Hello,

We hire out equipment to colleges and to small firms that develop flight electronics. They keep asking for a camera quadcopter on which they can swap the flight boards. We would like 400 a year, at a middle price: better than a toy, but cheap enough to lose one.

It must fly on what we already own: 7-inch (178 mm) propellers with a 5 mm bore and M5 nut, and six-cell 22.2 V packs of 3 Ah, up to 500 g, with an XT60 plug and two 20 mm straps. Our camera cores are 20 mm square with an M2 thread in each side. Pack two spare cores with each craft. The camera should set by hand from level to at least 25 degrees up. We need live video, radio control and satellite positioning on board. Hirers' own controllers have M3 holes on a 30.5 mm square.

With propellers and pack off, it has to fit a case bay of 320 x 320 x 150 mm and weigh under 850 g. We want 12 minutes of hover and, for short pulls, thrust of five times the flying weight.

Hirers are not gentle. Expect landings at five times the craft's weight, tip-overs and clipped gates. When one corner of the frame breaks, our counter staff should change it in 15 minutes with hex keys, without lifting out the electronics. Flying is in dry weather, up to 35 °C.

People also bolt on things of their own, so please leave some M3 fixing points near the nose, and a place at the tail to tie an extra aerial.

We assume you have the usual set-up for this trade: electronics assembly, moulding, casting, composites, sheet metal, machining and printing, in house or nearby, and the normal catalogue suppliers.

Regards,
Hire fleet manager

## Design

**Loads at the limits of the brief**

1. **Weight.** 850 g of craft, a 500 g pack and about 30 g of propellers make 1.38 kg, or 13.5 N. Five times that is 68 N. So each rotor must pull 17 N, and I check the frame for a 70 N knock.

**Fitting 178 mm propellers round a body in a 320 mm bay**

2. **Motor places.** The motors stand at x ±118 and y ±102. Front and rear discs are 204 - 178 = 26 mm apart. Between left and right discs there is a lane 58 mm wide, which takes a nose cage 49 mm wide with 4.5 mm to spare each side. Over the arm tips the craft is 289 mm wide.

3. **Boards in a tower.** Laid end to end, the five main boards need at least 280 mm, and only 92 mm is free between the nose and tail cages. So they stack in the middle, on posts and spacers, and the top is at 133 mm. The price is a tall, exposed top.

**A corner that breaks and is changed**

4. **Separate arms.** A one-piece cross is lighter in screws, but one broken tip scraps it and everything must come off. Four loose arms lie between a 3 mm bottom plate and a 3 mm clamp plate, with two M3 screws each, driven from below. A notch in the heel clears the speed controller's screw, so the arm slides out sideways. One shape serves all corners, because two lie upside down.

5. **Glass-epoxy laminate, 5 mm.** Carbon laminate is about two and a half times stiffer. It also conducts, screens the receiver aerial tied under one arm, and costs more for a piece that is meant to break. Glass-epoxy insulates and lets radio through. At 20 N of thrust the section 89 mm from the motor carries 20 x 89 / (17.5 x 5² / 6) = 24 MPa, against about 350. Phenolic laminate is cheaper but bears only about 100, and in a tip-over all 70 N may fall on one arm tip, which makes 70 x 112 / 73 = 107 MPa. The bottom and clamp plates are of glass-epoxy too, or they would break before the arm. The price is 60 g more than in phenolic. With 20 GPa the tip rises 20 x 97³ / (3 x 20000 x 177) = 1.7 mm at full thrust. The disc leans and its edge moves about 0.7 mm inward, still clear of the cages.

**Thrust from the pack**

6. **Motor.** A 28 x 7 mm stator wound for 1,300 rpm/V gives 60 / (2π x 1300) = 7.3 mN m per ampere. The bridge's limit of 37 A gives 0.27 N m. I estimate 20 N at that torque and 22,000 rpm, so 17 N needs 0.23 N m. Hover at 3.4 N needs 0.05, against 0.13 lasting. No gearing is needed.

7. **A motor that opens.** A complete catalogue motor would need less work. I build ours round a bought wound stator so that worn bearings can be changed: the shaft slides through two 604 bearings by hand, and one M2.5 screw holds it. Thrust passes through the O-ring under the lower bearing, 20 N / (π x 5 mm) = 1.3 N per mm of cord, so the rotor may lift slightly at full power.

8. **Supply.** The XT60 inlet opens downward behind the pack, which keeps the pack's lead under the frame. It bears 60 A, and 130 A for seconds; full thrust draws about 130 A. A longer pull could burn it, and so could short ones in a row. So the speed controller's own program must allow each motor two seconds above 14 A in any 22, all pulls added up, and hold it to 14 A for the rest; that isn't in the model yet. The motor then warms as at a steady √((2 x 37² + 20 x 14²) / 22) = 17 A against its lasting 18, and its plug as at 14 A rms against 15. All four draw about 31 A between pulls, so the inlet warms no more than at a steady √((2 x 130² + 20 x 31²) / 22) = 49 A. The 130 A is an estimate right at the inlet's limit, so the trial must measure it; if it is more, the bridges must stop nearer 33 A, which still gives about 17.8 N.

**Holding the pack**

9. **Strap lane.** The arm heels stop at y ±21.5. That leaves a lane 43 mm wide and 5 mm high between the plates for the two straps. The pack lies on a 3 mm EPDM pad, 1.35 mm clear of the screw heads. The craft lands on its pack; legs would save the pack but add weight and break. A stone could pierce a cell and start a fire, so a 2 mm tray of glass-epoxy, 140 x 48 mm, is strapped under the pack. The straps lie in its notches and keep it from sliding. A stone under its middle at 70 N bends it by 70 x 43 / 4 = 750 N mm, or 26 MPa over a width of 43 mm. Drop tests must show whether 2 mm is enough, and the tray must cover your packs, whose size is to be measured.

**Gyros, boards and hirers' own parts**

10. **Soft gyros, rigid tower.** Grommets under the whole tower would let it sway. The controller is therefore screwed down on its 30.5 mm pattern, and the gyros have a 38 mm board of their own on four grommets that carry nothing else.

11. **Wiring.** Three leads per motor lie in a silicone bead on the arm, out of the propeller, and plug in at the speed controller's sides. Leads that carry 12 V have pole counts that no 5 V lead has. Three twisted looms run down the front.

12. **Fixing points.** The nose cage is threaded on top, and two cover posts end at the same height, 45 mm. A hirer's plate there has six M3 points, and must leave room for the looms. The tail plate has slots for ties.

**Guarding and tilting the camera**

13. **Cages.** The nose cage is 6061-T6. A 70 N push back at its top bends the floor behind it by 70 x 40.5 = 2.8 N m, or 49 MPa at the net section through the rear screws. The tail has two 6063-T6 trusses under a 2 mm plate.

14. **Tilt.** The camera turns on two shoulder screws in a printed cradle. Two 60 N wave washers give about 4 x 0.2 x 60 N x 2.3 mm = 0.11 N m of friction. The 27 g camera and bezel at 5 g, 5 mm off the axis, need 0.007. The camera's rear edge meets the cradle floor at 30 degrees.

**Making 400 a year**

- Arms, plates and tray: routed from sheet, so thickness is constant and inside corners are round.
- Nose cage and bezel: milled. The cage's inside blends of 5.5 mm suit a 10 mm cutter.
- Tail trusses: cut from one extruded section, then milled. The year's need is only about 30 m, so a minimum press run lasts for years.
- Posts, motor bases, bell tops, flux rings, shafts: turned. Bases and bell tops are then milled; shafts are hardened and ground.
- Cradle and antenna holder: printed in ASA with heat-set inserts, since a mould would hardly pay.
- Pad: die-cut from self-adhesive sheet.
- Boards: etched and assembled in FR4.
- Bought: stators, magnets, bearings, connectors, cameras, radios, antennas, screws.

**Assembly and service**

1. Press the nuts into the plates. Lay the arms on the bottom plate, add the clamp plate with its countersunk posts, and fit the outer arm screws.
2. Build and balance each motor aside, screw it on and bed its leads.
3. Fit transmitter, receiver and aerial, then the speed controller with the pack inlet. Plug in the motors; add the other deck posts and the inner arm screws.
4. Fit nose board, cradle with camera, and nose cage; then antenna holder, trusses and tail plate.
5. Raise the tower board by board, plugging in as it grows. Add the antenna and the pad. The tray and the spare cameras go beside the craft.

To change an arm, take off the pack, unplug the motor, undo two screws and slide the arm out. At the rear right, open the aerial's releasable tie too, and close it round the new arm. The spare arm comes with its motor and bedded leads, since the silicone needs hours to cure. So you stock two kinds, one for each diagonal pair of corners.

**Check against the brief**

- Bay 320 x 320 x 150 mm: met as drawn with the tray beside the craft, 289 x 284 x 133; to be checked again with the arch on.
- Under 850 g: missed. The pieces weigh about 835 g with the tray and without the spare cameras, and leads and chips add about 40 g, which makes 875 g. So 25 g and what the arch and the longer nose add have to come out. Arms of 4 mm would save 24 g and carry 70 x 112 / 47 = 167 MPa in a tip-over, but all that stands above them moves and the screws change, which has to be worked out. The ten brass spacers in aluminium would save about 9 g more, and the rest must be found as the arch is drawn.
- Five times the weight in thrust: 80 N / 13.5 N = 5.9 by estimate, and 5.8 at the present 1.41 kg; to be tested.
- 12 minutes: 3.4 N per rotor takes 26 W of ideal air power, 57 W at 45% efficiency. Four rotors and 15 W of electronics draw 10.9 A at the full 1.38 kg, so 80% of 3 Ah lasts about 13 minutes, and nearly as long at 1.41 kg; to be tested.
- Straps, propellers, camera cores: met, with 43 mm for 2 x 20, a 5 mm stud with M5 thread and an opening of 20.1 mm. Packs: the XT60 plug fits, but the room for them isn't shown until they are measured.
- Hirers' controllers: the hole pattern is met, but satellite positioning with them is missed. The boards above stand on our controller's own M2.5 holes, so satellite positioning comes off with it. A plastic arch on the frame, over the tower, must carry the navigation board instead, with a lead for hirers' controllers. Its feet, its stiffness and the lead's way have to be worked out.
- Tilt of 25 degrees: met, 30.
- Video, control, positioning, two spare cores: met as drawn; reception is to be tested.
- Landings: to be tested. Tip-overs: with all 70 N on one arm tip the arm carries 70 x 112 / 73 = 107 MPa, against about 350, so it holds by this sum; the plates' grip is to be tested. Clipped gates: 70 N across an arm tip makes 70 x 112 / 255 = 31 MPa, and on the nose cage 49 MPa in the floor, which both bear; harder knocks are to be tested.
- Arm change with hex keys, electronics in place: met; the tie at the rear right opens by hand. The 15 minutes are to be timed.
- Fixing points and tie slots: met, six M3 threads and three slots of 4 x 1.7 mm.
- 35 °C in dry air: to be tested. The boards are open, so no rain.
- Middle price: not costed, which must be done before release. The home-built motors are the risk.

Weak spots that stay open:

- Upside down, the craft lands on the satellite antenna and its board, whose M2.5 masts may bend. The arch must rise above the antenna and take this blow; the bay leaves it 17 mm of height.
- The power board's edge half covers the two cover posts, so screws there need a ball-ended key.
- The camera's front stands 3 mm ahead of the cage posts when level and nearly 5 mm when tilted, though the bottom plate reaches further still. A gate can strike the lens, so the front posts and the plate under them must come 6 mm forward.
- The tail plate is 3.5 mm from the propeller circle in plan, and arm bending takes about 0.7 mm of that.
- With 70 g at its tip an arm swings at about 65 Hz, so the controller must be tuned for it.

The model that follows doesn't have the arch, the saving in weight or the longer nose yet. All three hold up its release, since until then those needs of yours stay unmet. So do the tray's drop tests and a trial of the current limit, because of fire.

design.py (build123d, millimetres) builds the pieces and their assembly, and ends with product, the parts list, where each made piece names the folder of its shop programs. Its other words: bodies: what moves as one, the first standing still; joins: how the copies of a body hold; joints: a tree, each at 0 in the pose drawn; holds_by: the pair that keeps a setting, or hand, or load; flexible: thin and springy; stops: copies that meet at the end of a range; cables: drawn only; order: each copy with the way it comes from, and how far; show: about six seconds of the product at work; beside: lies by the product; in_place: wound, tied or threaded where it sits; yearly: how many are made in a year; spec: the ratings, loads, sizes and flows of such a product; drives: what moves each axis; tools: tool points with their payload; balances: it walks, flies, swims or balances. Part 1 of 3:

FILE: design.py
"""7-inch FPV quadcopter with a modular flight stack, without propellers and battery. The nose points to -y."""

import math

from build123d import *


# Fasteners
M3 = 3
M3_CLEAR = 3.2
M3_SINK = 6.72  # ISO 10642 head
M3_NUT_AF, M3_NUT_H = 5.5, 2.4  # ISO 4032
M25, M25_CLEAR = 2.5, 2.7
M2 = 2
TAP_DRILL, TAP_DEPTH, DRILL_DEPTH = 2.5, 7.5, 9.5  # blind M3 holes in posts and cages
MOUTH = 0.3  # lead-in of holes and ends
PRESS_NUT_D, PRESS_NUT_HOLE, PRESS_NUT_H = 5.6, 4.2, 1.5  # broaching nut M3; body and shank are equally long
INSERT_D, INSERT_L = 4, 4  # heat-set insert M3

PLATE_T, ARM_T, TAIL_PLATE_T = 3, 5, 2
EDGE = 0.4
PAD_T = 3  # the pack lies against this rubber, 1.35 clear of the screw heads
Z_BOTTOM = PAD_T
Z_FLOOR = Z_BOTTOM + PLATE_T
Z_ARM_TOP = Z_FLOOR + ARM_T
Z_DECK = Z_ARM_TOP + PLATE_T
MOTOR_X, MOTOR_Y = 118, 102  # a 178 mm propeller passes the nose cage by 4.5
ARM_ANGLE = 39
CORNERS = [(1, -1), (1, 1), (-1, 1), (-1, -1)]
ARM_SCREW = (34, 41)  # into a press nut
DECK_POST = (19, 32)  # the arm's second screw goes into this post
INSET_POST = (9, 32)  # the rear left post stands clear of the power plug, and that arm's screw has a press nut
COVER_POST = (24.5, -37.5)
ESC_HOLE = 23.5
MOTOR_PCD, MOTOR_RELIEF = 19, 8  # motor foot: four M3 on a 19 mm circle
STRAP_LANE = 43  # open between the plates from side to side, for the two 20 mm straps that come with the pack
# Outlines are corners (x, y, radius). The arm's run along it from the motor's axis; +y is the side toward nose or tail.
ARM_TIP = [(-32, 8, 25), (-20, 10.5, 12), (-10, 17.5, 4), (0, 12.3, 7), (13, 19, 12), (26, 14, 4)]
ARM_NOTCH = (12.5, 0, 9)
ARM_WAIST, ARM_ROOT = (-93, -8, 50), [(-133, 13.5, 5), (-106, 13.5, 15), (-89, 9.5, 40)]
# The heel, in the frame's x and y, ends at the strap lane; its notch lets the arm slide out past the speed controller's screw
ARM_HEEL = [(39, STRAP_LANE / 2, 2), (27, STRAP_LANE / 2, 1), (25, 28, 2), (17.5, STRAP_LANE / 2, 2), (3.5, STRAP_LANE / 2, 2)]
NOSE_X, NOSE_FRONT, NOSE_REAR = 21.5, -106, -52  # posts of the nose cage
TAIL_X, TAIL_FRONT, TAIL_REAR = 20, 46, 106  # posts of the tail cage
BOTTOM_OUTLINE = [(0, -118, 70), (27.5, -111, 6), (27.5, -102, 4), (25.5, -99, 4), (25.5, -49, 4), (39, -54, 4), (48, -37, 5), (36, -17, 40), (31, 0, 34), (36, 17, 40),
                  (48, 35, 5), (39, 51, 4), (25, 47, 4), (25, 99, 5), (26, 102, 4), (26, 112, 5.5), (15, 112, 5), (10, 107, 6)]
PAD_OUTLINE, PAD_WINDOW = [(15, -46, 3), (15, -19, 3), (29, -19, 3), (29, 19, 3), (15, 19, 3), (15, 46, 3)], (36, 24, 6)
VENTS = [(-61, 20, 10), (0, 28, 14), (32, 14, 8), (-32, 14, 8)]  # centre y, length, width
CLAMP_OUTLINE = [(22, -42, 3), (28, -50, 6), (39, -50, 7), (46, -36, 7), (36, -17, 40), (31, 0, 34), (36, 17, 40), (46, 34, 7), (39, 48, 6), (29, 47, 5), (24, 41.5, 3)]
CLAMP_WINDOW = (26, 40, 6)  # air under the speed controller
TRAY_T, TRAY_OUTLINE = 2, [(24, -70, 4), (24, -24, 2), (21.5, -21.5, 2), (21.5, 21.5, 2), (24, 24, 2), (24, 70, 4)]  # keeps stones from the pack; the straps lie in its notches
TRAY_AT = (120, 0)  # stowed between the left arms; in flight it is strapped under the pack
TAIL_OUTLINE = [(10, 46, 8), (15, 40.5, 5), (25.5, 40.5, 5.4), (25.5, 50, 5), (23.5, 54, 8), (23.5, 98, 8), (25.5, 102, 5), (25.5, 111.5, 5.4), (15, 111.5, 5), (9.5, 105.5, 8)]
TAIL_SIDE_WINDOW = [(16.5, 62.5, 1), (16.5, 89.5, 1), (5, 76, 1)]
TAIL_FRONT_WINDOW = [(14, 56, 1), (0, 72, 1)]
TAIL_REAR_WINDOW = [(0, 80, 1), (14, 95.5, 1.5), (11.5, 99, 1.5), (6, 97.5, 3), (3.5, 94.5, 3)]
TIE_SLOTS, TIE_SLOT = [(-3.8, 102), (3.8, 102), (0, 98.5)], (4, 1.7)

# Cages
POST_D = 6
NOSE_H, NOSE_WALL, NOSE_BLEND = 39, 3, 5.5  # the blend suits a 10 mm cutter
BRIDGE_T, BRIDGE_FRONT, BRIDGE_REAR, BRIDGE_FLAT = 3, -98.5, -89.5, 11
BRIDGE_RECESS, BRIDGE_RECESS_DEPTH = (22, 4, 1.5), 0.6
NOSE_CROSS = (-77.5, 20, 40.5, 29)  # centre y, centre height, length, height of the crossed bay
NOSE_SLOT = (-101, 22, 25, 3)  # centre y, centre height, height, width
TAIL_H, TAIL_WEB, TAIL_BLEND = 35, 2.5, 1.5
TAIL_CROSS = (0, 17.5, 46, 28)
BRACE, WINDOW_R = 3.6, 1.4
COVER_POST_L = Z_FLOOR + NOSE_H - Z_DECK
Z_TAIL_PLATE = Z_FLOOR + TAIL_H

# Motor 2807, 1300 rpm/V; heights from the arm's top
BASE_D, BASE_T, BASE_SCALLOP = 29, 3, 6
TUBE_D, TUBE_TOP, TUBE_SHOULDER, TUBE_BORE = 13.96, 13.5, 16, 10.4
BEARING_BORE, BEARING_D, BEARING_W, BEARING_RING = 4, 12, 4, 6.6  # bearing 604
BALL_D, BALL_PCD, BALL_PLAY, SHIELD_GAP = 2, 8, 0.01, 0.05
BEARING_SEAT = BEARING_D - 0.01  # N7
Z_BEARINGS = (1.5, TUBE_TOP - BEARING_W)
STATOR_D, STATOR_BORE, STATOR_H, Z_STATOR = 28, 14, 7, 5.5
STATOR_SLOTS, STATOR_YOKE, STATOR_TOOTH, STATOR_SHOE, STATOR_OPENING = 12, 17, 2.6, 0.8, 1.6  # yoke and teeth carry the magnets' flux below saturation
COIL_END, COIL_TURNS, COIL_WIRE = 1.7, 4, 1.1
MAGNETS, MAGNET_ANGLE, AIR_GAP, GLUE_GAP = 14, 21, 0.25, 0.02
TOOTH_W, TOOTH_H = 1.1, 1.5  # teeth on the spigot space the magnets
PUTTY_T, PUTTY_H, PUTTY_ANGLE = 0.8, 1.5, 14  # its amount and place are found on the balancing machine, to grade G6.3
BELL_D, Z_RING, RING_H = 33.5, 5, 9
RING_WALL = 1.4  # carries the magnets' flux at about 1.7 T
RING_BORE = BELL_D - 2 * RING_WALL
SPIGOT_BORE, WINDOW_RUN_OUT = 28.8, 0.2  # the windows end this far down in the spigot's wall
Z_SPIGOT, Z_RIM = Z_STATOR + STATOR_H, Z_RING + RING_H
BELL_INNER, Z_BELL_UNDER, Z_RIM_TOP, RIM_BEVEL = 29.4, 15, 16.4, 1
HUB_D, Z_HUB, SEAT_D, Z_SEAT = 12.5, 18.1, 8, 18.5
SPOKE_PAIRS, SPOKE_W, SPOKE_GAP, SPOKE_R, SPOKE_PHASE = 6, 1.1, 1.7, 0.9, 35
STUD_D, Z_THREAD, Z_STUD_TOP = 5, 22, 35  # propeller seat 5 mm with M5 x 0.8, right-handed on all four; the nut's nylon locks it
PRESS_D, COLLAR_D = 5.02, 6.4
JOURNAL_D = BEARING_BORE - 0.01  # a sliding fit, oiled: the rotor goes in by hand, and the O-ring can push the lower bearing's ring along it
RELIEF_D, RELIEF_W = 3.9, 1.6
STUD_HOLE, STUD_HOLE_DEPTH = 2.5, 4
ORING_CORD, ORING_SQUEEZED = 1, 0.8  # preloads the bearings
Z_SHAFT_END = Z_BEARINGS[0] - ORING_SQUEEZED
END_TAP_DEPTH, END_DRILL, END_DRILL_DEPTH = 5.5, 2.05, 7.2
WASHER_D, WASHER_T = 6, 0.5
PROP_HUB = 10.5  # room under the nut for a propeller's hub
PROP_NUT_AF, PROP_NUT_FLANGE, PROP_NUT_H = 8, 10.5, 6.5
LEAD_D, LEAD_PITCH = 2, 2.2
SLEEVE_FROM, SLEEVE_TO, SLEEVE_LEAD_Z = 15, 26, 1.5
BED_FROM, BED_TO, BED_LEAD_Z = 36, 73, LEAD_D / 2 + 0.1  # adhesive under the leads keeps them on the arm and out of the propeller

# Camera, 20 mm seat with M2 side screws; lengths from the tilt axis
CAMERA_Y, CAMERA_Z, CAMERA_TILT = -95, 26.5, 30  # the tilt screws and their key pass through the cage's front windows
CAMERA_W, CAMERA_CORNER, CAMERA_SHOULDER, CAMERA_BACK, CAMERA_FRONT = 20, 3.5, -3, 16, -17
CAMERA_NOSE_D, LENS_D, LENS_DEPTH, CAMERA_RIB, CAMERA_THREAD = 16, 8.5, 2, 3.2, 4.5
CAMERA_PIN_D, CAMERA_PIN_Y, CAMERA_PIN_PITCH = 1.2, -5, 9.5  # two small holes in each side of the nose
SPARE_CAMERAS = [(-90.5, -18, 76), (-124.5, 6, -4)]
BEZEL_W, BEZEL_R, BEZEL_DEPTH, BEZEL_PLAY, BEZEL_PAD, BEZEL_PAD_H = 23, 3, 6, 0.05, 26, 6
CRADLE_WALL, CRADLE_REAR, CRADLE_CHEEK, CRADLE_LIP, CRADLE_ROOF = 2.5, -80, -101, -105, -97
TILT_WASHER_D, TILT_WASHER_T = 6, 0.5  # wave washers keep the friction that holds the tilt
PIVOT_D, PIVOT_HOLE, PIVOT_L, PIVOT_THREAD, PIVOT_HEAD = 3, 3.1, 6, 3.8, (5, 2)  # shoulder screws, tight against the camera's sides
CRADLE_FLOOR = 4.35  # stops the camera at its steepest
CRADLE_H, CRADLE_FOOT_W, CRADLE_FOOT_H, CRADLE_SCREW = 35.6, 42, 7, (17, -88)  # feet

# Antenna; lengths along its axis from the holder's face
ANTENNA_Y, ANTENNA_Z, ANTENNA_ANGLE = 111, 19.5, 36
ANTENNA_STEM, ANTENNA_CAP_D, ANTENNA_CAP_FROM, ANTENNA_CAP_TO = 6, 17.5, 33, 51
SMA_D, SMA_HOLE, SMA_AF, SMA_OUT, SMA_NUT, SMA_GRIP, SMA_TAIL = 6.35, 6.5, 8, 8, 2, 4.5, 7  # SMA bulkhead, 1/4-36
HOLDER_W, HOLDER_WALL, HOLDER_FACE, HOLDER_FOOT, HOLDER_TOE, HOLDER_SCREW = 25, 3, 14, (94, 106), 7, (8.4, 99.5)
VTX_Y, VTX_W, VTX_H, VTX_PITCH = 60.5, 27, 5, 20  # 20 x 20 mount
RECEIVER_AT, RECEIVER = (-27.5, 33), (10, 10, 3)  # on the clamp plate's rear right lobe
DIPOLE_AT, DIPOLE_L, DIPOLE_D, DIPOLE_HUB = -55, 64, 3, (12, 8, 4.5)  # 2.4 GHz, across the underside of the rear right arm
TIE_W, TIE_T, TIE_HEAD, TIE_SPAN = 2.5, 1, (4.7, 3.6, 5), 17  # cable tie round arm, motor leads and dipole

# Pack inlet, XT60E-M. It opens downward behind the pack, so the pack's lead stays under the frame
INLET_Y, INLET_FLANGE, INLET_PITCH, INLET_H, INLET_CUP, INLET_WINDOW = 83, (34, 15.7, 2), 25, 16, (4.2, 4), (17, 9.5, 1.5)

# Board stack
BOARD_T = 1.6
GROMMET_D, GROMMET_HOLE, GROMMET_BELOW, GROMMET_SQUEEZE = 7, 5, 4, 0.2  # each end is squeezed this much
BUSH_D, BUSH_L = 4, 8  # steel sleeve in each grommet, on which its screw tightens
ESC_W, ESC_R = 56, 2
ESC_TONGUE = (-15, 5, 51)  # from x, to x, to y: carries the bulk capacitors and the pack's leads
POWER_W, POWER_FRONT, POWER_REAR, POWER_CORNER = 60, -37.5, 36, 6
POWER_NOTCH = (14, 23.5)  # the power plug's leads go down through this corner
STACK_W, STACK_Y, STACK_R, STACK_HOLE = 55, -2, 3, 22
CONTROLLER_PITCH, CONTROLLER_X = 30.5, -8.5  # 30.5 x 30.5 stack pattern, set off to clear the yellow plugs
SENSOR_AT, SENSOR_W = (0.5, -3), 38  # the gyros' own board, on the same pattern; its grommets carry nothing else
NAV_NOTCH = (13, 1.2)
NOSE_BOARD, NOSE_BOARD_Y, NOSE_BOARD_HOLE = (30, 23), -60, (11, -66.5)
DECK_POST_L, CONTROLLER_POST_L, CONTROLLER_POST_D = 45, 29, 5
NOSE_SPACER_L, LONG_SPACER_L, SHORT_SPACER_L, MAST_L, SPACER_AF = 10, 10, 6, 15, 5
Z_NOSE_BOARD = Z_FLOOR + NOSE_SPACER_L
Z_ESC = Z_DECK + GROMMET_BELOW
Z_POWER = Z_DECK + DECK_POST_L
Z_CONTROLLER = Z_POWER + BOARD_T + CONTROLLER_POST_L
Z_EXPANSION = Z_CONTROLLER + BOARD_T + LONG_SPACER_L
Z_SENSOR = Z_EXPANSION + BOARD_T + GROMMET_BELOW
Z_NAV = Z_EXPANSION + BOARD_T + SHORT_SPACER_L + MAST_L
BOARD_Z = {"Speed controller": Z_ESC, "Power board": Z_POWER, "Flight controller": Z_CONTROLLER, "Expansion board": Z_EXPANSION, "Sensor board": Z_SENSOR, "Navigation board": Z_NAV,
           "Nose board": Z_NOSE_BOARD}
PATCH_Y, PATCH_LOWER, PATCH_UPPER, PATCH_ELECTRODE, PATCH_FEED = -3.5, (31, 2.5), (22.5, 4), 18, (0, -2)
# The upright XT90 feeds the power board on the bench, before the controller goes on. A diode keeps its pins dead under the pack.
XT90_AT, XT90, XT90_PITCH, XT90_PIN, XT90_TAIL = (19.6, -22.5), (20.6, 10.2, 10.5), 10.9, 4.5, 3.6
# Plugs to the sizes of XT60PW and MR30PW; places and lengths count from the board's pins
XT60_AT, XT60, XT60_PITCH, XT60_PIN, XT60_TAIL = (21.5, 3), (15.5, 8.1), 7.2, 3.5, 2.5
XT60_BACK, XT60_MOUTH, XT60_WALL, XT60_DEPTH, XT60_GRIP, XT60_LEADS = -1.85, 16.35, 0.85, 7.7, 9.5, 24
XT60_LUG_PITCH, XT60_LUG_Y, XT60_LUG_SLOT = 13.5, 6, (1.7, 0.6)
MR30_X, MR30_Y, MR30, MR30_PITCH, MR30_TAIL = 16.5, 8.4, (11.5, 5.2), 3.5, 1.7
MR30_BACK, MR30_MOUTH, MR30_WALL, MR30_DEPTH, MR30_GRIP = 4.2, 13.2, 0.6, 6.1, 7  # the plug with its solder cups stands 9 beyond the board
MR30_LUG_PITCH, MR30_LUG_X, MR30_LUG = 13, 10, 0.8
PLUG_PINCH = 0.02
BULKS, BULK_D, BULK_H = [(-7, 22), (-8, 33.3), (-8, 44.6)], 10, 12.5
CAN_AT, CAN_D, CAN_H = (-1, 6.5), 8, 10
CHOKES, CHOKE = [(-12, -6.5), (-14.5, 6)], (10, 4)
LINK_AT, LINK_POLES, LINK_PITCH, LINK_W = (22.5, 4), 12, 1.27, 3.4  # two-row board-to-board connector
PACK_PADS, BATTERY_PADS = [(1.7, 33.5), (1.7, 41)], [(2.5, 24.5), (9, 24.5)]  # plus and minus on the speed controller: from the pack, and on to the power board
# Latching signal sockets, JST GH at 1.25 mm
GH_PITCH, GH_ENDS, GH_H, GH_MOUTH, GH_BACK, GH_CAVITY, GH_GRIP = 1.25, 4.5, 4.25, 2.45, 1.6, (2.4, 3), 2
SOCKET_KINDS = {  # poles, upright, colour
    "White socket 4P": (4, False, "white"), "White socket 5P": (5, False, "white"), "White socket 6P": (6, False, "white"), "White socket 7P": (7, False, "white"),
    "White socket 9P": (9, False, "white"), "White upright socket 6P": (6, True, "white"), "Black socket 6P": (6, False, "black"), "Black socket 8P": (8, False, "black"),
    "Black socket 11P": (11, False, "black"), "Black socket 12P": (12, False, "black"), "Black upright socket 3P": (3, True, "black"), "Black upright socket 6P": (6, True, "black"),
    "Black upright socket 8P": (8, True, "black"), "Black upright socket 10P": (10, True, "black")}
SIDE_ROW = STACK_W / 2 - 3.2
FRONT_ROW, REAR_ROW = STACK_Y - SIDE_ROW, STACK_Y + SIDE_ROW
# A lead that carries 12 V has a number of poles that no 5 V lead has; the flight controller's six-pole ports both have 5 V on pole 1 and earth on pole 6
SOCKETS = {  # board, kind, x, y, turn (0: the mouth looks forward), under the board, has a plug
    "esc signals": ("Speed controller", "Black socket 8P", -2, -17.5, 0, False, True),
    "esc service": ("Speed controller", "White upright socket 6P", 7.5, 17, 0, False, False),
    "power out": ("Power board", "Black upright socket 8P", -3, 31, 0, False, True),
    "power in": ("Flight controller", "Black socket 8P", -3, REAR_ROW, 180, True, True),
    "main loom": ("Flight controller", "Black socket 12P", -6, FRONT_ROW, 0, True, True),
    "compass port": ("Flight controller", "White socket 6P", -12.7, FRONT_ROW, 0, False, False),
    "second bus": ("Flight controller", "White socket 4P", -1.7, FRONT_ROW, 0, False, False),
    "telemetry": ("Flight controller", "White socket 9P", 11.3, FRONT_ROW, 0, False, False),
    "debug": ("Flight controller", "White socket 6P", SIDE_ROW, -13, 90, False, False),
    "video": ("Flight controller", "White socket 5P", -3, REAR_ROW, 180, False, True),
    "radio": ("Flight controller", "White socket 4P", -13.5, REAR_ROW, 180, False, True),
    "gyros in": ("Flight controller", "Black socket 11P", -SIDE_ROW, STACK_Y, 270, False, True),
    "gyros out": ("Sensor board", "Black socket 11P", -15, STACK_Y, 270, False, True),
    "serial A": ("Expansion board", "White socket 4P", -13.5, FRONT_ROW, 0, False, False),
    "serial B": ("Expansion board", "White socket 4P", -2.5, FRONT_ROW, 0, False, False),
    "servos A": ("Expansion board", "White socket 7P", 11, FRONT_ROW, 0, False, False),
    "gimbal": ("Expansion board", "White socket 6P", SIDE_ROW, -13, 90, False, False),
    "servos B": ("Expansion board", "White socket 7P", 11.5, REAR_ROW, 180, False, False),
    "navigation": ("Navigation board", "Black socket 6P", -6.5, FRONT_ROW, 0, True, True),
    "nose navigation": ("Nose board", "Black upright socket 6P", -8.5, -53.5, 0, False, True),
    "nose controller": ("Nose board", "Black upright socket 10P", 6, -53.5, 0, False, True),
    "nose camera": ("Nose board", "Black upright socket 3P", 0, -66, 0, False, True)}

UP = (Align.CENTER, Align.CENTER, Align.MIN)
DOWN = (Align.CENTER, Align.CENTER, Align.MAX)


def pair(x, y):
    return [(x, y), (-x, y)]


def four(x, y, centre=(0, 0)):
    return [(centre[0] + sx * x, centre[1] + sy * y) for sx, sy in CORNERS]


NOSE_POSTS = pair(NOSE_X, NOSE_FRONT) + pair(NOSE_X, NOSE_REAR)
TAIL_POSTS = pair(TAIL_X, TAIL_FRONT) + pair(TAIL_X, TAIL_REAR)
TAIL_SPAN = TAIL_REAR - TAIL_FRONT
ESC_HOLES = four(ESC_HOLE, ESC_HOLE)
DECK_POSTS = [INSET_POST if place == DECK_POST else place for place in four(*DECK_POST)]
SUNK_HOLES = pair(*COVER_POST) + [INSET_POST]
ARM_NUTS = four(*ARM_SCREW) + [DECK_POST]
INLET_HOLES = pair(INLET_PITCH / 2, INLET_Y)
VTX_HOLES = four(VTX_PITCH / 2, VTX_PITCH / 2, (0, VTX_Y))
CONTROLLER_HOLES = four(CONTROLLER_PITCH / 2, CONTROLLER_PITCH / 2, (CONTROLLER_X, STACK_Y))
SENSOR_HOLES = four(CONTROLLER_PITCH / 2, CONTROLLER_PITCH / 2, SENSOR_AT)
STACK_HOLES = four(STACK_HOLE, STACK_HOLE, (0, STACK_Y))
MAST_FEET = [(-STACK_HOLE, -14.5), (-3, 19.5)]
NAV_HOLES = STACK_HOLES[:1] + MAST_FEET
MOTOR_HOLES = four(MOTOR_PCD / 2 * math.cos(math.radians(45)), MOTOR_PCD / 2 * math.sin(math.radians(45)))
BOTTOM_HOLES = four(*ARM_SCREW) + four(*DECK_POST) + NOSE_POSTS + TAIL_POSTS + pair(*CRADLE_SCREW) + pair(*NOSE_BOARD_HOLE) + pair(*HOLDER_SCREW) + VTX_HOLES + INLET_HOLES
CLAMP_HOLES = DECK_POSTS + ESC_HOLES + pair(*COVER_POST)
ANTENNA = Location((0, ANTENNA_Y, ANTENNA_Z), (ANTENNA_ANGLE - 90, 0, 0))


def symmetric(half):
    """The corners of a left half, continued down the right side."""
    return half + [(-x, y, r) for x, y, r in reversed(half) if x]


def rounded(corners):
    """A face through corners (x, y, radius)."""
    with BuildSketch() as outline:
        with BuildLine():
            FilletPolyline(*[c[:2] for c in corners], radius=[c[2] for c in corners], close=True)
        make_face()
    face = outline.sketch.face()
    return face if face.normal_at().Z > 0 else -face


def on_arm(x, y):
    """A place of the rear left quarter, in the arm's own coordinates."""
    p = Vector(x - MOTOR_X, y - MOTOR_Y).rotate(Axis.Z, -ARM_ANGLE)
    return p.X, p.Y


def crossed_bay(centre, height, long, high):
    """Four triangular windows between two crossed braces."""
    slant = math.degrees(math.atan2(high, long))
    with BuildSketch() as bay:
        with Locations((centre, height)):
            Rectangle(long, high)
            for turn in (slant, -slant):
                Rectangle(2 * long, BRACE, rotation=turn, mode=Mode.SUBTRACT)
        fillet(bay.vertices(), WINDOW_R)
    return bay.sketch


def tapped_hole():
    """The room of a blind M3 hole that enters at z = 0 and runs down: lead-in, thread, and the drilled end."""
    point = TAP_DRILL / 2 / math.tan(math.radians(70))
    with BuildPart() as hole:
        with BuildSketch(Plane.XZ):
            Polygon((0, 0), (0, -DRILL_DEPTH - point), (TAP_DRILL / 2, -DRILL_DEPTH), (TAP_DRILL / 2, -TAP_DEPTH), (M3 / 2, -TAP_DEPTH), (M3 / 2, -MOUTH), (M3 / 2 + MOUTH, 0), align=None)
        revolve(axis=Axis.Z)
    return hole.part


def both_ends(places, length):
    """Where tapped holes enter the top and the bottom of posts."""
    return [Location((x, y, z), (turn, 0, 0)) for x, y in places for z, turn in ((length, 0), (0, 180))]




def arm_outline():
    tip, heel = ARM_TIP + [ARM_NOTCH] + [(x, -y, r) for x, y, r in reversed(ARM_TIP)], [(*on_arm(x, y), r) for x, y, r in ARM_HEEL]
    return rounded(tip + [ARM_WAIST] + heel + ARM_ROOT)


def make_arm():
    with BuildPart() as arm:
        extrude(arm_outline(), amount=ARM_T)
        chamfer(arm.edges().filter_by(Plane.XY), EDGE)
        with Locations(*MOTOR_HOLES, on_arm(*ARM_SCREW), on_arm(*DECK_POST)):
            Hole(M3_CLEAR / 2)
        Hole(MOTOR_RELIEF / 2)
    return arm.part


def bottom_windows():
    with BuildSketch() as windows:
        with Locations((0, INLET_Y)):
            RectangleRounded(*INLET_WINDOW)
        for y, long, wide in VENTS:
            with Locations((0, y)):
                SlotOverall(long, wide, rotation=90)
    return windows.sketch


def make_bottom_plate():
    with BuildPart() as plate:
        extrude(rounded(symmetric(BOTTOM_OUTLINE)), amount=PLATE_T)
        chamfer(plate.edges().group_by(Axis.Z)[-1], EDGE)
        extrude(bottom_windows(), amount=PLATE_T, mode=Mode.SUBTRACT)
        with Locations(BOTTOM_HOLES):
            Hole(M3_CLEAR / 2)
        with Locations(ESC_HOLES):
            Hole(PRESS_NUT_HOLE / 2)
    return plate.part


def make_clamp_plate():
    with BuildPart() as plate:
        extrude(rounded(symmetric(CLAMP_OUTLINE)), amount=PLATE_T)
        chamfer(plate.edges().group_by(Axis.Z)[-1], EDGE)
        with BuildSketch():
            RectangleRounded(*CLAMP_WINDOW)
        extrude(amount=PLATE_T, mode=Mode.SUBTRACT)
        with Locations(CLAMP_HOLES):
            Hole(M3_CLEAR / 2)
        with Locations(ARM_NUTS):
            Hole(PRESS_NUT_HOLE / 2)
        with Locations([Location((x, y, 0), (180, 0, 0)) for x, y in SUNK_HOLES]):
            CounterSinkHole(M3_CLEAR / 2, M3_SINK / 2, counter_sink_angle=90)
    return plate.part


def tail_windows():
    with BuildSketch() as windows:
        add(rounded(TAIL_SIDE_WINDOW))
        mirror(about=Plane.YZ)
        add(rounded(symmetric(TAIL_FRONT_WINDOW)))
        add(rounded(symmetric(TAIL_REAR_WINDOW)))
        with Locations(TIE_SLOTS):
            SlotOverall(*TIE_SLOT)
    return windows.sketch


def make_tail_plate():
    with BuildPart() as plate:
        extrude(rounded(symmetric(TAIL_OUTLINE)), amount=TAIL_PLATE_T)
        chamfer(plate.edges().group_by(Axis.Z)[-1], EDGE)
        extrude(tail_windows(), amount=TAIL_PLATE_T, mode=Mode.SUBTRACT)
        with Locations(TAIL_POSTS):
            Hole(M3_CLEAR / 2)
    return plate.part


def pad_outline():
    with BuildSketch() as outline:
        add(rounded(symmetric(PAD_OUTLINE)))
        RectangleRounded(*PAD_WINDOW, mode=Mode.SUBTRACT)
    return outline.sketch


def make_battery_pad():
    with BuildPart() as pad:
        extrude(pad_outline(), amount=PAD_T)
    return pad.part


def make_pack_tray():
    with BuildPart() as tray:
        extrude(rounded(symmetric(TRAY_OUTLINE)), amount=TRAY_T)
        chamfer(tray.edges().filter_by(Plane.XY), EDGE)
    return tray.part


# Cages and posts


def nose_walls():
    """Plan of the two side walls with their posts; the rear posts are square on the outside."""
    outside = NOSE_X + POST_D / 2
    with BuildSketch() as walls:
        with Locations((outside, NOSE_FRONT)):
            Rectangle(NOSE_WALL, NOSE_REAR - NOSE_FRONT + POST_D / 2, align=(Align.MAX, Align.MIN))
        with Locations((NOSE_X, NOSE_FRONT), (NOSE_X, NOSE_REAR)):
            Circle(POST_D / 2)
        fillet([v for v in walls.vertices() if abs(v.X - outside + NOSE_WALL) < 0.01 and NOSE_FRONT < v.Y < NOSE_REAR], NOSE_BLEND)
        fillet(walls.vertices().sort_by_distance((outside, NOSE_REAR + POST_D / 2, 0))[0], 1)
        mirror(about=Plane.YZ)
    return walls.sketch


def nose_bridge():
    """Plan of the bridge that ties the walls above the camera."""
    inside = NOSE_X + POST_D / 2 - NOSE_WALL
    return rounded(symmetric([(BRIDGE_FLAT, BRIDGE_FRONT, NOSE_BLEND), (NOSE_X - 2, NOSE_FRONT - 2, 0), (inside + 1, NOSE_FRONT, 0), (inside + 1, BRIDGE_REAR + 8, 0),
                              (inside, BRIDGE_REAR + 8, 0), (inside, BRIDGE_REAR, NOSE_BLEND)]))


def nose_windows():
    with BuildSketch() as windows:
        add(crossed_bay(*NOSE_CROSS))
        with Locations(NOSE_SLOT[:2]):
            SlotOverall(*NOSE_SLOT[2:], rotation=90)
    return windows.sketch


def make_nose_cage():
    with BuildPart() as cage:
        extrude(nose_walls(), amount=NOSE_H)
        extrude(Plane.XY.offset(NOSE_H) * nose_bridge(), amount=-BRIDGE_T)
        extrude(Plane.YZ * nose_windows(), amount=NOSE_X + POST_D, both=True, mode=Mode.SUBTRACT)
        with BuildSketch(Plane.XY.offset(NOSE_H)):
            with Locations((0, (BRIDGE_FRONT + BRIDGE_REAR) / 2)):
                RectangleRounded(*BRIDGE_RECESS)
        extrude(amount=-BRIDGE_RECESS_DEPTH, mode=Mode.SUBTRACT)
        with Locations(both_ends(NOSE_POSTS, NOSE_H)):
            add(tapped_hole(), mode=Mode.SUBTRACT)
    return cage.part


def truss_section():
    with BuildSketch() as section:
        Rectangle(TAIL_WEB, TAIL_SPAN)
        with GridLocations(0, TAIL_SPAN, 1, 2):
            Circle(POST_D / 2)
        fillet([v for v in section.vertices() if abs(abs(v.X) - TAIL_WEB / 2) < 0.01], TAIL_BLEND)
    return section.sketch


def make_tail_truss():
    with BuildPart() as truss:
        extrude(truss_section(), amount=TAIL_H)
        extrude(Plane.YZ * crossed_bay(*TAIL_CROSS), amount=POST_D, both=True, mode=Mode.SUBTRACT)
        with Locations(both_ends([(0, TAIL_SPAN / 2), (0, -TAIL_SPAN / 2)], TAIL_H)):
            add(tapped_hole(), mode=Mode.SUBTRACT)
    return truss.part


def post(d, length):
    with BuildPart() as pillar:
        Cylinder(d / 2, length, align=UP)
        chamfer(pillar.edges().filter_by(GeomType.CIRCLE), MOUTH)
        with Locations(both_ends([(0, 0)], length)):
            add(tapped_hole(), mode=Mode.SUBTRACT)
    return pillar.part


def make_cover_post():
    return post(POST_D, COVER_POST_L)


def make_deck_post():
    return post(POST_D, DECK_POST_L)


def make_controller_post():
    return post(CONTROLLER_POST_D, CONTROLLER_POST_L)


# Motor


def base_outline():
    with BuildSketch() as outline:
        Circle(BASE_D / 2)
        with PolarLocations(BASE_D / 2, 4):
            Circle(BASE_SCALLOP, mode=Mode.SUBTRACT)  # air, and the way out for the leads
    return outline.sketch


def make_motor_base():
    seat, shoulder, tube = BEARING_SEAT / 2, TUBE_BORE / 2, TUBE_D / 2
    lower, upper = Z_BEARINGS[0] + BEARING_W, Z_BEARINGS[1]
    with BuildPart() as base:
        with BuildSketch(Plane.XZ):
            Polygon((seat + MOUTH, 0), (BASE_D / 2, 0), (BASE_D / 2, BASE_T - MOUTH), (BASE_D / 2 - MOUTH, BASE_T), (TUBE_SHOULDER / 2, BASE_T), (TUBE_SHOULDER / 2, Z_STATOR),
                    (tube, Z_STATOR), (tube, TUBE_TOP - MOUTH), (tube - MOUTH, TUBE_TOP), (seat + MOUTH, TUBE_TOP), (seat, TUBE_TOP - MOUTH), (seat, upper),
                    (shoulder, upper), (shoulder, lower), (seat, lower), (seat, MOUTH), align=None)
        revolve(axis=Axis.Z)
        extrude(base_outline(), amount=TUBE_TOP, mode=Mode.INTERSECT)
        with Locations(MOTOR_HOLES):
            Cylinder(M3 / 2, BASE_T, align=UP, mode=Mode.SUBTRACT)
    return base.part


def bell_windows():
    """Sector windows between the pairs of spokes, and a slot within each pair."""
    with BuildSketch() as windows:
        Circle(BELL_INNER / 2)
        Circle(HUB_D / 2, mode=Mode.SUBTRACT)
        with PolarLocations(BELL_D / 4, SPOKE_PAIRS):
            Rectangle(BELL_D / 2, SPOKE_GAP + 2 * SPOKE_W, mode=Mode.SUBTRACT)
        fillet(windows.vertices(), SPOKE_R)
        with PolarLocations((BELL_INNER + HUB_D) / 4, SPOKE_PAIRS):
            SlotOverall((BELL_INNER - HUB_D) / 2, SPOKE_GAP)
    return windows.sketch


def make_bell_top():
    bore, rim, spigot, z_tips = STUD_D / 2, BELL_D / 2, RING_BORE / 2 - GLUE_GAP, Z_SPIGOT - TOOTH_H
    with BuildPart() as bell:
        with BuildSketch(Plane.XZ):
            Polygon((bore + MOUTH, Z_BELL_UNDER), (SPIGOT_BORE / 2, Z_BELL_UNDER), (SPIGOT_BORE / 2, z_tips), (spigot - MOUTH, z_tips), (spigot, z_tips + MOUTH), (spigot, Z_RIM),
                    (rim, Z_RIM), (rim, Z_RIM_TOP - RIM_BEVEL), (rim - RIM_BEVEL, Z_RIM_TOP), (BELL_INNER / 2, Z_RIM_TOP), (HUB_D / 2, Z_HUB), (SEAT_D / 2, Z_HUB), (SEAT_D / 2, Z_SEAT),
                    (bore, Z_SEAT), (bore, Z_BELL_UNDER + MOUTH), align=None)
        revolve(axis=Axis.Z)
        with BuildSketch(Plane.XY.offset(Z_SPIGOT)):  # a seat for each magnet, between two teeth
            Circle(rim)
            with PolarLocations(spigot, MAGNETS, 180 / MAGNETS):
                Rectangle(RING_BORE - SPIGOT_BORE + 1, TOOTH_W, mode=Mode.SUBTRACT)
        extrude(amount=-TOOTH_H, mode=Mode.SUBTRACT)
        extrude(Plane.XY.offset(Z_SEAT) * bell_windows(), amount=Z_BELL_UNDER - WINDOW_RUN_OUT - Z_SEAT, mode=Mode.SUBTRACT)
    return bell.part


def make_balancing_putty():
    with BuildPart() as putty:
        with BuildSketch(Plane.XZ.rotated((0, 0, -PUTTY_ANGLE / 2))):
            with Locations((SPIGOT_BORE / 2, Z_BELL_UNDER)):
                Rectangle(PUTTY_T, PUTTY_H, align=Align.MAX)
        revolve(axis=Axis.Z, revolution_arc=PUTTY_ANGLE)
    return putty.part


def make_flux_ring():
    with BuildPart() as ring:
        Cylinder(BELL_D / 2, RING_H, align=UP)
        Cylinder(RING_BORE / 2, RING_H, align=UP, mode=Mode.SUBTRACT)
        chamfer(ring.edges().group_by(Axis.Z)[0].sort_by(SortBy.RADIUS)[-1], MOUTH)
        chamfer(ring.edges().group_by(Axis.Z)[-1].sort_by(SortBy.RADIUS)[0], MOUTH)
    return ring.part


def make_shaft():
    journal, stud, z_relief = JOURNAL_D / 2, STUD_D / 2, Z_THREAD - RELIEF_W
    with BuildPart() as shaft:
        with BuildSketch(Plane.XZ):
            Polygon((M25 / 2, Z_SHAFT_END), (journal - MOUTH, Z_SHAFT_END), (journal, Z_SHAFT_END + MOUTH), (journal, TUBE_TOP), (COLLAR_D / 2, TUBE_TOP), (COLLAR_D / 2, Z_BELL_UNDER),
                    (PRESS_D / 2, Z_BELL_UNDER), (PRESS_D / 2, z_relief), (RELIEF_D / 2, z_relief), (RELIEF_D / 2, Z_THREAD), (stud, Z_THREAD), (stud, Z_STUD_TOP - 0.5),
                    (stud - 0.5, Z_STUD_TOP), (STUD_HOLE / 2 + MOUTH, Z_STUD_TOP), (STUD_HOLE / 2, Z_STUD_TOP - 0.5), (STUD_HOLE / 2, Z_STUD_TOP - STUD_HOLE_DEPTH),
                    (0, Z_STUD_TOP - STUD_HOLE_DEPTH - 0.45), (0, Z_SHAFT_END + END_DRILL_DEPTH + 0.4), (END_DRILL / 2, Z_SHAFT_END + END_DRILL_DEPTH),
                    (END_DRILL / 2, Z_SHAFT_END + END_TAP_DEPTH), (M25 / 2, Z_SHAFT_END + END_TAP_DEPTH), align=None)
        revolve(axis=Axis.Z)
    return shaft.part


def make_stator_core():
    with BuildPart() as core:
        with BuildSketch(Plane.XY.offset(Z_STATOR)):
            Circle(STATOR_D / 2)
            Circle(STATOR_D / 2 - STATOR_SHOE, mode=Mode.SUBTRACT)
            with PolarLocations(STATOR_D / 2, STATOR_SLOTS, 180 / STATOR_SLOTS):
                Rectangle(4 * STATOR_SHOE, STATOR_OPENING, mode=Mode.SUBTRACT)
            with PolarLocations((STATOR_D + STATOR_YOKE) / 4 - STATOR_SHOE / 2, STATOR_SLOTS):
                Rectangle((STATOR_D - STATOR_YOKE) / 2, STATOR_TOOTH)
            Circle(STATOR_YOKE / 2)
            Circle(STATOR_BORE / 2, mode=Mode.SUBTRACT)
        extrude(amount=STATOR_H)
    return core.part


def make_windings():
    with BuildPart() as coil:
        for turn in range(COIL_TURNS):
            wide, end = 4.2 + 0.55 * turn, COIL_END - 0.5 * (1 - turn % 2)
            with BuildSketch(Plane.YZ.offset(STATOR_YOKE / 2 + turn * COIL_WIRE)):
                with Locations((0, Z_STATOR + STATOR_H / 2)):
                    RectangleRounded(wide, STATOR_H + 2 * end, 1.8)
                    Rectangle(STATOR_TOOTH, STATOR_H, mode=Mode.SUBTRACT)
            extrude(amount=COIL_WIRE)
    with BuildPart() as windings:
        with PolarLocations(0, STATOR_SLOTS):
            add(coil.part)
        with BuildSketch(Plane.XY.offset(Z_STATOR - 1)):  # the wires that cross from coil to coil
            Circle(STATOR_YOKE / 2 + 0.9)
            Circle(STATOR_YOKE / 2 + 0.3, mode=Mode.SUBTRACT)
        extrude(amount=0.6)
    return windings.part


def make_magnet():
    inner, outer = STATOR_D / 2 + AIR_GAP, RING_BORE / 2 - GLUE_GAP
    with BuildPart() as magnet:
        with BuildSketch(Plane.XZ.rotated((0, 0, -MAGNET_ANGLE / 2))):
            with Locations((inner, Z_STATOR)):
                Rectangle(outer - inner, STATOR_H, align=Align.MIN)
        revolve(axis=Axis.Z, revolution_arc=MAGNET_ANGLE)
    return magnet.part


def tube(outer, bore, length, edge=0):
    with BuildPart() as sleeve:
        Cylinder(outer / 2, length, align=UP)
        if edge:
            chamfer(sleeve.edges().filter_by(GeomType.CIRCLE), edge)
        Hole(bore / 2)
    return sleeve.part


def make_bearing_outer_ring():
    """With its shields and balls."""
    with BuildPart() as ring:
        add(tube(BEARING_D, BEARING_RING + 2 * SHIELD_GAP, BEARING_W, 0.2))
        with Locations((0, 0, BEARING_W / 2)):
            Torus(BALL_PCD / 2, BALL_D / 2)  # the row of balls as one ring
    return ring.part


def make_bearing_inner_ring():
    with BuildPart() as ring:
        add(tube(BEARING_RING, BEARING_BORE, BEARING_W))
        with Locations((0, 0, BEARING_W / 2)):
            Torus(BALL_PCD / 2, BALL_D / 2 + BALL_PLAY, mode=Mode.SUBTRACT)  # raceway
    return ring.part


def make_o_ring():
    with BuildPart() as ring:
        Torus((BEARING_BORE + ORING_CORD) / 2, ORING_CORD / 2)
    return ring.part


def make_propeller_nut():
    with BuildPart() as nut:
        with BuildSketch():
            RegularPolygon(PROP_NUT_AF / 2, 6, major_radius=False)
        extrude(amount=PROP_NUT_H - 2)
        with BuildSketch(Plane.XZ) as turned:
            Polygon((0, 0), (PROP_NUT_FLANGE / 2, 0), (PROP_NUT_FLANGE / 2, 0.7), (PROP_NUT_AF / 2 - 0.2, 1.7), (PROP_NUT_AF / 2 - 0.2, PROP_NUT_H), (0, PROP_NUT_H), align=None)
            fillet(turned.vertices().group_by(Axis.Y)[-1].sort_by(Axis.X)[-1], 0.8)
        revolve(axis=Axis.Z)
        Hole(STUD_D / 2)
    return nut.part


def make_lead_sleeve():
    with BuildPart() as sleeve:
        for x, wide, high in ((-SLEEVE_FROM, 11, 3.8), (-SLEEVE_TO, 7.8, 3)):
            with BuildSketch(Plane.YZ.offset(x)):
                RectangleRounded(wide, high, 1, align=(Align.CENTER, Align.MIN))
        loft()
        with BuildSketch(Plane.YZ):
            with Locations((0, SLEEVE_LEAD_Z)):
                SlotCenterToCenter(2 * LEAD_PITCH, LEAD_D + 0.2)
        extrude(amount=-SLEEVE_TO, mode=Mode.SUBTRACT)
    return sleeve.part


def make_lead_bed():
    """A bead of adhesive on the arm, with the three leads pressed into it."""
    with BuildPart() as bed:
        with BuildSketch(Plane.YZ.offset(-BED_TO)):
            Rectangle(2 * LEAD_PITCH + LEAD_D / 2, BED_LEAD_Z, align=(Align.CENTER, Align.MIN))
            with Locations((0, BED_LEAD_Z)), GridLocations(LEAD_PITCH, 0, 3, 1):
                Circle(LEAD_D / 2, mode=Mode.SUBTRACT)
        extrude(amount=BED_TO - BED_FROM)
    return bed.part


# Camera


def make_camera():
    def section(y):
        return Plane.XZ.offset(-y)

    with BuildPart() as camera:
        with BuildSketch(section(CAMERA_SHOULDER)):
            RectangleRounded(CAMERA_W, CAMERA_W, CAMERA_CORNER)
        extrude(amount=CAMERA_SHOULDER - CAMERA_BACK + 1)
        with BuildSketch(section(CAMERA_BACK)):  # back cover
            RectangleRounded(CAMERA_W - 3, CAMERA_W - 3, CAMERA_CORNER)
        extrude(amount=1)
        with BuildSketch([section(CAMERA_RIB * k) for k in range(1, 5)]):  # seams between the stacked shells
            Rectangle(CAMERA_W + 1, CAMERA_W + 1)
            RectangleRounded(CAMERA_W - 0.7, CAMERA_W - 0.7, CAMERA_CORNER, mode=Mode.SUBTRACT)
        extrude(amount=0.8, mode=Mode.SUBTRACT)
        with BuildSketch(section(CAMERA_SHOULDER)):
            RectangleRounded(CAMERA_W - 0.4, CAMERA_W - 0.4, CAMERA_CORNER + 0.5)
        with BuildSketch(section(CAMERA_FRONT)):
            RectangleRounded(CAMERA_NOSE_D, CAMERA_NOSE_D, CAMERA_NOSE_D / 2 - 0.3)
        loft()
        with BuildSketch(section(CAMERA_SHOULDER - 1)):  # scoops for the four case screws
            with GridLocations(CAMERA_W - 4, CAMERA_W - 4, 2, 2):
                Circle(2.2)
        extrude(amount=-CAMERA_FRONT, mode=Mode.SUBTRACT)
        with BuildSketch(section(CAMERA_SHOULDER - 1)):
            with GridLocations(CAMERA_W - 4.6, CAMERA_W - 4.6, 2, 2):
                Circle(1.3)
                RegularPolygon(0.7, 6, mode=Mode.SUBTRACT)
        extrude(amount=1)
        with BuildSketch([Plane.XY.rotated((0, turn, 0)).offset(CAMERA_W / 2) for turn in (0, 90, 180, 270)]):
            with Locations(pair(CAMERA_PIN_PITCH / 2, CAMERA_PIN_Y)):
                Circle(CAMERA_PIN_D / 2)
        extrude(amount=-2, mode=Mode.SUBTRACT)
        with Locations(section(CAMERA_FRONT)):
            CounterSinkHole(LENS_D / 2, LENS_D / 2 + 1, LENS_DEPTH, 90)
        with Locations(Plane.YZ.offset(CAMERA_W / 2), Plane.ZY.offset(CAMERA_W / 2)):
            Cylinder(M2 / 2, CAMERA_THREAD, align=DOWN, mode=Mode.SUBTRACT)
    return camera.part


def make_lens():
    with BuildPart() as lens:
        with BuildSketch():
            with BuildLine():
                seat = CAMERA_FRONT + LENS_DEPTH
                Polyline((0, seat - 1.6), (0, seat), (LENS_D / 2, seat), (LENS_D / 2, seat - 0.6))
                TangentArc((0, seat - 1.6), (LENS_D / 2, seat - 0.6), tangent=(1, 0))
            make_face()
        revolve(axis=Axis.Y)
    return lens.part


def bezel_outline():
    with BuildSketch() as outline:
        RectangleRounded(BEZEL_W, BEZEL_W, BEZEL_R)
        RectangleRounded(BEZEL_PAD, BEZEL_PAD_H, 0.5)
        fillet([v for v in outline.vertices() if abs(abs(v.X) - BEZEL_W / 2) < 0.01 and abs(v.Y) < BEZEL_PAD_H], 1)
    return outline.sketch


def bezel_opening():
    with BuildSketch() as opening:
        RectangleRounded(CAMERA_W + 2 * BEZEL_PLAY, CAMERA_W + 2 * BEZEL_PLAY, CAMERA_CORNER)
    return opening.sketch


def make_camera_bezel():
    with BuildPart() as bezel:
        extrude(bezel_outline(), amount=BEZEL_DEPTH / 2, both=True)
        extrude(bezel_opening(), amount=BEZEL_DEPTH / 2, both=True, mode=Mode.SUBTRACT)
        with Locations(Plane.YZ):
            Hole(PIVOT_HOLE / 2)
    return bezel.part


def make_camera_cradle():
    wide, on_floor = BEZEL_PAD + 2 * CRADLE_WALL, (Align.CENTER, Align.MIN)
    back = Plane.XZ.offset(-CRADLE_REAR)
    with BuildPart() as cradle:
        with BuildSketch(back):  # tunnel with its feet
            RectangleRounded(wide, CRADLE_H, 2, align=on_floor)
            Rectangle(CRADLE_FOOT_W, CRADLE_FOOT_H, align=on_floor)
        extrude(amount=CRADLE_REAR - CRADLE_ROOF)
        with BuildSketch(back):  # cheeks
            Rectangle(wide, CRADLE_H - 2 * CRADLE_WALL, align=on_floor)
        extrude(amount=CRADLE_REAR - CRADLE_CHEEK)
        with BuildSketch(back):  # lip
            Rectangle(BEZEL_PAD, CRADLE_FLOOR, align=on_floor)
        extrude(amount=CRADLE_REAR - CRADLE_LIP)
        with BuildSketch(back):
            with Locations((0, CRADLE_FLOOR)):
                Rectangle(BEZEL_PAD, CRADLE_H - CRADLE_FLOOR - CRADLE_WALL, align=on_floor)
        extrude(amount=CRADLE_REAR - CRADLE_LIP, mode=Mode.SUBTRACT)
        with Locations(Location((0, CAMERA_Y, CAMERA_Z - Z_FLOOR), (0, 90, 0))):
            Hole(M3_CLEAR / 2)
        with Locations(pair(*CRADLE_SCREW)):
            Cylinder(INSERT_D / 2, CRADLE_FOOT_H - 1.2, align=UP, mode=Mode.SUBTRACT)
    return cradle.part


# Radios


def make_antenna_holder():
    """Built on the antenna's axis: the face that carries the jack lies on z = 0."""
    frame = ANTENNA.inverse()
    low, high, crown = [(ANTENNA * Pos(0, y, z)).position for y, z in ((HOLDER_FACE / 2, 0), (-HOLDER_FACE / 2, 0), (-HOLDER_FACE / 2, -HOLDER_WALL))]
    with BuildPart() as holder:
        with BuildSketch(Plane(frame * Plane.YZ.location)):
            Polygon((HOLDER_FOOT[0], Z_FLOOR), (HOLDER_FOOT[1], Z_FLOOR), (low.Y, low.Z), (high.Y, high.Z), (crown.Y, crown.Z), (HOLDER_FOOT[0], Z_FLOOR + HOLDER_TOE), align=None)
        extrude(amount=HOLDER_W / 2, both=True)
        with Locations((0, 0, -HOLDER_WALL)):  # the gap between the cheeks keys the jack's hexagon
            Box(SMA_AF + 0.4, 3 * HOLDER_FACE, 3 * HOLDER_FACE, align=DOWN, mode=Mode.SUBTRACT)
        Hole(SMA_HOLE / 2)
        with Locations([frame * Pos(x, y, Z_FLOOR) for x, y in pair(*HOLDER_SCREW)]):
            Cylinder(INSERT_D / 2, INSERT_L + 2, align=UP, mode=Mode.SUBTRACT)
    return holder.part


def make_antenna_jack():
    with BuildPart() as jack:
        with BuildSketch(Plane.XY.offset(-HOLDER_WALL)):
            RegularPolygon(SMA_AF / 2, 6, major_radius=False, rotation=30)
        extrude(amount=-SMA_NUT)
        with Locations((0, 0, -HOLDER_WALL)):
            Cylinder(SMA_D / 2, HOLDER_WALL + SMA_OUT, align=UP)
            Cylinder(1.6, SMA_TAIL, align=DOWN)
    return jack.part


def make_antenna():
    start = SMA_OUT - SMA_GRIP
    with BuildPart() as antenna:
        with Locations((0, 0, ANTENNA_CAP_FROM)):
            Cylinder(ANTENNA_CAP_D / 2, ANTENNA_CAP_TO - ANTENNA_CAP_FROM, align=UP)
        fillet(antenna.edges().filter_by(GeomType.CIRCLE), 2)
        with BuildSketch(Plane.XY.offset(start)):
            RegularPolygon(SMA_AF / 2, 6, major_radius=False)
        extrude(amount=SMA_AF)
        with Locations((0, 0, start)):
            Cylinder(ANTENNA_STEM / 2, ANTENNA_CAP_FROM - start, align=UP)
            Cylinder(SMA_D / 2, SMA_GRIP, align=UP, mode=Mode.SUBTRACT)
    return antenna.part

def make_video_transmitter():
    with BuildPart() as unit:
        with BuildSketch():
            RectangleRounded(VTX_W, VTX_W, 2)
        extrude(amount=VTX_H)
        with Locations((0, 0, VTX_H)), GridLocations(2.4, 0, 6, 1):  # cooling ribs
            Box(1.2, VTX_W - 8, 1.5, align=DOWN, mode=Mode.SUBTRACT)
        with GridLocations(VTX_PITCH, VTX_PITCH, 2, 2):
            Hole(M3 / 2)
    return unit.part


def make_dipole():
    """Hangs from z = 0; its lead leaves the hub toward -x."""
    with BuildPart() as dipole:
        Box(*DIPOLE_HUB, align=DOWN)
        fillet(dipole.edges().filter_by(Axis.Z), 2)
        with Locations((DIPOLE_HUB[0] / 4, 0, -DIPOLE_HUB[2] / 2)):
            Cylinder(DIPOLE_D / 2, DIPOLE_L, rotation=(90, 0, 0))
    return dipole.part


def make_cable_tie():
    """z = 0 is the arm's underside."""
    lead = LEAD_PITCH + LEAD_D / 2
    with BuildPart() as tie:
        with BuildSketch(Plane.YZ):
            inside = Polygon(*pair(DIPOLE_HUB[1] / 2, -DIPOLE_HUB[2])[::-1], (TIE_SPAN / 2, 0), (TIE_SPAN / 2, ARM_T), *pair(lead, ARM_T + LEAD_PITCH), (-TIE_SPAN / 2, ARM_T), (-TIE_SPAN / 2, 0), align=None)
            offset(amount=TIE_T)
            add(inside, mode=Mode.SUBTRACT)
        extrude(amount=TIE_W / 2, both=True)
        with Locations((0, TIE_SPAN / 2 + TIE_HEAD[1] / 2, ARM_T / 2)):
            Box(*TIE_HEAD)
    return tie.part


# Boards


def board(outline, holes):
    """A bare board; holes: {diameter: places}."""
    with BuildPart() as pcb:
        extrude(outline, amount=BOARD_T)
        for d, places in holes.items():
            with Locations(places):
                Hole(d / 2)
    return pcb.part


def square(width, radius, y=0, long=None):
    return rounded([(sx * width / 2, y + sy * (long or width) / 2, radius) for sx, sy in CORNERS])


def pins(x, y, pitch, count, along=(1, 0)):
    return [(x + along[0] * pitch * (k - (count - 1) / 2), y + along[1] * pitch * (k - (count - 1) / 2)) for k in range(count)]


LEAD_HOLE, PIN_PLAY, XT_PLAY = 3, 0.2, 0.4  # battery leads of 12 AWG; holes are this much wider than light and heavy pins
MR30_PINS = [pins(x, y, MR30_PITCH, 3, (0, 1)) for x, y in four(MR30_X, MR30_Y)]
MR30_LUGS = [pins(x, y, MR30_LUG_PITCH, 2, (0, 1)) for x, y in four(MR30_X + MR30_LUG_X, MR30_Y)]
XT90_PINS, XT60_PINS, XT60_LUGS = pins(*XT90_AT, XT90_PITCH, 2), pins(*XT60_AT, XT60_PITCH, 2), pins(XT60_AT[0], XT60_AT[1] + XT60_LUG_Y, XT60_LUG_PITCH, 2)
FEED_PIN, FEED_AT = 0.8, (PATCH_FEED[0], PATCH_Y + PATCH_FEED[1])


def make_speed_controller():
    half, (left, right, end) = ESC_W / 2, ESC_TONGUE
    outline = rounded([(x, y, ESC_R) for x, y in ((half, -half), (half, half), (right, half), (right, end), (left, end), (left, half), (-half, half), (-half, -half))])
    return board(outline, {GROMMET_HOLE: ESC_HOLES, MR30_TAIL + PIN_PLAY: sum(MR30_PINS, []), MR30_LUG + PIN_PLAY: sum(MR30_LUGS, []), LEAD_HOLE: PACK_PADS + BATTERY_PADS})


def make_power_board():
    half, (x, y) = POWER_W / 2, POWER_NOTCH
    corners = [(half, POWER_FRONT), (half, y), (x, y), (x, POWER_REAR), (POWER_CORNER - half, POWER_REAR), (-half, POWER_REAR - POWER_CORNER), (-half, POWER_FRONT)]
    with BuildPart() as pcb:
        add(board(rounded([(*corner, 2) for corner in corners]), {M3_CLEAR: DECK_POSTS + CONTROLLER_HOLES, XT90_TAIL + XT_PLAY: XT90_PINS, XT60_TAIL + PIN_PLAY: XT60_PINS}))
        with BuildSketch():
            with Locations(XT60_LUGS):
                SlotOverall(*XT60_LUG_SLOT, rotation=90)
        extrude(amount=BOARD_T, mode=Mode.SUBTRACT)
    return pcb.part


def make_flight_controller():
    return board(square(STACK_W, STACK_R, STACK_Y), {M3_CLEAR: CONTROLLER_HOLES, M25_CLEAR: STACK_HOLES})


def make_expansion_board():
    return board(square(STACK_W, STACK_R, STACK_Y), {M25_CLEAR: STACK_HOLES + MAST_FEET, M3_CLEAR: SENSOR_HOLES})


def make_sensor_board():
    return board(rounded([(x, y, STACK_R) for x, y in four(SENSOR_W / 2, SENSOR_W / 2, SENSOR_AT)]), {GROMMET_HOLE: SENSOR_HOLES})


def make_navigation_board():
    half, rear, (wide, deep) = STACK_W / 2, STACK_Y + STACK_W / 2, NAV_NOTCH
    outline = rounded(symmetric([(half, STACK_Y - half, STACK_R), (half, rear, STACK_R), (wide / 2 + deep, rear, 1), (wide / 2, rear - deep, 1)]))
    return board(outline, {M25_CLEAR: NAV_HOLES, FEED_PIN + PIN_PLAY: [FEED_AT]})


def make_nose_board():
    return board(square(NOSE_BOARD[0], 2, NOSE_BOARD_Y, NOSE_BOARD[1]), {M3_CLEAR: pair(*NOSE_BOARD_HOLE)})


# Parts on the boards; each stands on z = 0, the board's face


def gh_width(poles):
    return (poles - 1) * GH_PITCH + GH_ENDS


def gh_mouth(upright):
    """The middle of a socket's mouth, z pointing out of it."""
    return Plane((0, 0, GH_MOUTH + GH_BACK)) if upright else Plane((0, -GH_MOUTH, GH_H / 2), (1, 0, 0), (0, -1, 0))


def gh_cavity(poles, pinch=0):
    with BuildSketch() as cavity:
        Rectangle(gh_width(poles) - 2 + 2 * pinch, GH_CAVITY[0])
        with Locations((0, GH_CAVITY[0] / 2)):  # key and latch
            Rectangle(2, 0.8)
    return cavity.sketch


def make_socket(poles, upright):
    with BuildPart() as socket:
        with BuildSketch(gh_mouth(upright)):
            Rectangle(gh_width(poles), GH_H)
        extrude(amount=-GH_MOUTH - GH_BACK)
        extrude(gh_mouth(upright) * gh_cavity(poles), amount=-GH_CAVITY[1], mode=Mode.SUBTRACT)
    return socket.part


def make_plug(poles):
    with BuildPart() as plug:
        with BuildSketch():
            Rectangle(gh_width(poles) - 1, GH_H - 0.6)
        extrude(amount=GH_GRIP)
        extrude(gh_cavity(poles, PLUG_PINCH), amount=-GH_CAVITY[1])
    return plug.part


def xt_section(wide, high, wall=0):
    """The keyed outline of an XT plug: two corners of the minus end are cut off."""
    x, y, cut = wide / 2 - wall, high / 2 - wall, 0.28 * high - 0.6 * wall
    return rounded([(-x, -y, 0.5), (x - cut, -y, 0.5), (x, cut - y, 0.5), (x, y - cut, 0.5), (x - cut, y, 0.5), (-x, y, 0.5)])


def make_spare_inlet():
    long, wide, high = XT90
    with BuildPart() as housing:
        extrude(xt_section(long, wide), amount=high)
        extrude(Plane.XY.offset(1.5) * xt_section(long, wide, 0.8), amount=high, mode=Mode.SUBTRACT)
        with GridLocations(XT90_PITCH, 0, 2, 1):
            Hole(XT90_PIN / 2)
    return housing.part


def make_spare_inlet_pin():
    with BuildPart() as pin:
        Cylinder(XT90_PIN / 2, XT90[2] - 1, align=UP)
        fillet(pin.edges().group_by(Axis.Z)[-1], 1)
        with Locations((0, 0, XT90[2])), PolarLocations(0, 2, angular_range=180):  # sprung by two slits
            Box(XT90_PIN, 0.5, 6, align=DOWN, mode=Mode.SUBTRACT)
        Cylinder(XT90_TAIL / 2, BOARD_T + 1, align=DOWN)
    return pin.part


def xt60_mouth():
    return Plane((0, XT60_MOUTH, XT60[1] / 2), (-1, 0, 0), (0, 1, 0))
